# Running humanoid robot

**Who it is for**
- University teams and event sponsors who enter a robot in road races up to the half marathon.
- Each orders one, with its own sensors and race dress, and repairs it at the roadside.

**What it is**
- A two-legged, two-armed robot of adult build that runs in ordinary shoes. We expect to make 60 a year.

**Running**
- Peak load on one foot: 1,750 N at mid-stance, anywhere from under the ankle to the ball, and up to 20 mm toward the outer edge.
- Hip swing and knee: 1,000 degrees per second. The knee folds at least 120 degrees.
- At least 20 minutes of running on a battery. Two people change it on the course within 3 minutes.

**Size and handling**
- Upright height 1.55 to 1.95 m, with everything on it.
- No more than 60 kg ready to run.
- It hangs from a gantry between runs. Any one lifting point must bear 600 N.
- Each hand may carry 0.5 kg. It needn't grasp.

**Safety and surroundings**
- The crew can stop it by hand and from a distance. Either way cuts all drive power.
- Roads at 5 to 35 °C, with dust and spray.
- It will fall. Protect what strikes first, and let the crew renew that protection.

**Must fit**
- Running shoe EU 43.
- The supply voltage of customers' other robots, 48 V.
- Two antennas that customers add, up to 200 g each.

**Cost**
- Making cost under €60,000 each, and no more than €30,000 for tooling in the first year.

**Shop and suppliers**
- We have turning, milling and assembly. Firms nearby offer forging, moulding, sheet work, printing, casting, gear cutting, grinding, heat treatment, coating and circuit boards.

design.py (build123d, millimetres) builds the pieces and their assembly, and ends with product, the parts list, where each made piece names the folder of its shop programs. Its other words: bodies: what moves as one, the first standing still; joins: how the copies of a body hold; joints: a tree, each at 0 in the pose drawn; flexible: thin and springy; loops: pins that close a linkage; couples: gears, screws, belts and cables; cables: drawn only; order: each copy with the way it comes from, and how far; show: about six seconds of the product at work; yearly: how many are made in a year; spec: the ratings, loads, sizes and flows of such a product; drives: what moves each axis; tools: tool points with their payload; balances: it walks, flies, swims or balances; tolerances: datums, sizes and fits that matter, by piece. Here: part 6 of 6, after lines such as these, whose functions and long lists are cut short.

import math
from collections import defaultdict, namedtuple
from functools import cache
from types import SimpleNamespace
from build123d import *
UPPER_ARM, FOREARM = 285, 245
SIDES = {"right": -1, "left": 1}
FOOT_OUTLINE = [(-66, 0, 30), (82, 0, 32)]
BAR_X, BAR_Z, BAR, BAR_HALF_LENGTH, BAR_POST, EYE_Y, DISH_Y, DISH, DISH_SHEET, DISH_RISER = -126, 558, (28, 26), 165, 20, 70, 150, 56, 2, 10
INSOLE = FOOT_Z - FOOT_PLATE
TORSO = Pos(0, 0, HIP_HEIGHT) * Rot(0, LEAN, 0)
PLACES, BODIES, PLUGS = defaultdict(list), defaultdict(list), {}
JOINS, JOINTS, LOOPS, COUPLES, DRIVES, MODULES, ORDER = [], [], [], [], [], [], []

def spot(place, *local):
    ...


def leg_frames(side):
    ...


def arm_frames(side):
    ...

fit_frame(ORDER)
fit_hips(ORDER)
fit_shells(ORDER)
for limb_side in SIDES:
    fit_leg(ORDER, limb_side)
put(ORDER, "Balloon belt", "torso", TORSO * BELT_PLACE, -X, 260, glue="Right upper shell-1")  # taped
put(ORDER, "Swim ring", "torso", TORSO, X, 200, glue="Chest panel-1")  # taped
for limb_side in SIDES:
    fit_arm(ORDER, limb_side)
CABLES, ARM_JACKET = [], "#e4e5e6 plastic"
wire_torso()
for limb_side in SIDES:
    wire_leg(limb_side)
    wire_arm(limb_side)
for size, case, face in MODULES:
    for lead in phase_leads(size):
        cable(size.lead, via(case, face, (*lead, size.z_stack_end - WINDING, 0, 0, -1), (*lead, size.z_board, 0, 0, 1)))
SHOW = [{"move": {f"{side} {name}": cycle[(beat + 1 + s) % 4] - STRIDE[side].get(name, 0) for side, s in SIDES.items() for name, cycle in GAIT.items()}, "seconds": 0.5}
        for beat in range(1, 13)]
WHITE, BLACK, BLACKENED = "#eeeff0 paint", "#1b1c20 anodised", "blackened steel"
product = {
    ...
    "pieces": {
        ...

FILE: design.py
        "Cap screw M5x16": {"bought": "ISO4762 M5x16", "finish": BLACKENED},
        "Cap screw M5x20": {"bought": "ISO4762 M5x20", "finish": BLACKENED},
        "Cap screw M5x70": {"bought": "ISO4762 M5x70", "finish": BLACKENED},
        "Cap screw M6x16": {"bought": "ISO4762 M6x16", "finish": BLACKENED},
        "Cap screw M6x18": {"bought": "ISO4762 M6x18", "finish": BLACKENED},
        "Cap screw M6x20": {"bought": "ISO4762 M6x20", "finish": BLACKENED},
        "Countersunk screw M3x16": {"bought": "ISO10642 M3x16", "finish": BLACKENED},
        "Countersunk screw M3x8": {"bought": "ISO10642 M3x8", "finish": BLACKENED},
        "Countersunk screw M4x12": {"bought": "ISO10642 M4x12", "finish": BLACKENED},
        "Countersunk screw M5x10": {"bought": "ISO10642 M5x10", "finish": BLACKENED},
        "Countersunk screw M5x16": {"bought": "ISO10642 M5x16", "finish": BLACKENED},
        "Countersunk screw M5x50": {"bought": "ISO10642 M5x50", "finish": BLACKENED},
        "Countersunk screw M6x16": {"bought": "ISO10642 M6x16", "finish": BLACKENED},
        "Countersunk screw M6x35": {"bought": "ISO10642 M6x35", "finish": BLACKENED},
        "Cap screw M3x25": {"bought": "ISO4762 M3x25", "finish": BLACKENED},
        "Cap screw M2.5x16": {"bought": "ISO4762 M2.5x16", "finish": BLACKENED},
        "Cap screw M3x30": {"bought": "ISO4762 M3x30", "finish": BLACKENED},
        "Cap screw M2.5x8": {"bought": "ISO4762 M2.5x8", "finish": BLACKENED},
        "Cap screw M2.5x12": {"bought": "ISO4762 M2.5x12", "finish": BLACKENED},
        "Countersunk screw M6x20": {"bought": "ISO10642 M6x20", "finish": BLACKENED},
        "Cap screw M2.5x25": {"bought": "ISO4762 M2.5x25", "finish": BLACKENED},
        "Tapping screw": {"bought": "TAPPING 2.9x9.5", "finish": BLACKENED},
    },
    "bodies": dict(BODIES),
    "joins": JOINS,
    "joints": JOINTS,
    "loops": LOOPS,
    "couples": COUPLES,
    "drives": DRIVES,
    "tools": [{"on": side.capitalize() + " hand-1", "at": spot(arm_frames(side)[3], 0, 0, -FOREARM - 70), "payload_kg": 0.5} for side in SIDES],
    "balances": True,
    # The power switch wakes the pack, which has its own main fuse and protection.
    # 48 V, 300 A peak: battery - dock - contactor with precharge - power board, which has a fuse for each loom; minus runs from the board straight to the dock.
    #   The motion computer shares out 280 A at most, the standing leg first: 185 A for it (all its peak torques at half speed), 45 for the swinging leg, 30 for the hips, 20 for the arms.
    #   Each hip, fused at 40 A: board - hip roll (trunk) - hip yaw (leg branch).
    #   Each leg, fused at 60 A, 185 A for a tenth of a second: board - hip pitch - knee (trunk) - upper ankle - lower ankle (leg branch; 40 A for both at half speed, 60 at most).
    #   Each of those branches hangs on its own 25 A fuse, on the large driver board where it leaves the trunk; its pins and plugs bear 30 A, and 60 at the peak.
    #   Each arm, fused at 15 A: board - shoulder pitch - shoulder roll - twist - elbow (branch, flat through the shoulder). The same cables carry CAN, which ends in 120 ohms in each loom's last plug.
    #   Each motor hangs by three phase leads (110, 21, 30 or 10 A for part of a stride) on the driver board of its own module, which also carries both encoder chips.
    #   There are no brakes. The brake chopper lies on the drives' side of the contactor, and burns what they feed back when the pack is cut off.
    # 12 V, 10 A: the pack's auxiliary output, fused at 5 A - dock - converter - both computers, both fans and the stop circuit; it stays on after a stop.
    #   Stop circuit: converter - the radio stop's relay - stop button - contactor coil and the motion computer's stop input. Either one cuts all drives.
    # 5 V by USB: motion computer - inertial unit and the power board's CAN bridge; navigation computer - camera and antenna. Ethernet joins the computers.
    "cables": CABLES,
    "order": ORDER,
    "show": SHOW,
    "spec": {"grams": 52000, "volts": 48, "loads": [
        *[{"on": "Foot plate-1", "newtons": 1750, "way": [0, 0, 1], "at": spot(leg_frames("right")[3], x, y, INSOLE)}
          for x, y in ((0, 0), (FOOT_OUTLINE[1][0], 0), (FOOT_OUTLINE[1][0], -20))],  # under the ankle, on the ball, and on its outer side
        {"on": "Eye bolt-1", "newtons": 600, "way": [0, 0, 1], "at": spot(TORSO, BAR_X, -EYE_Y, BAR_Z + BAR[1] / 2 + 23)}]},
}
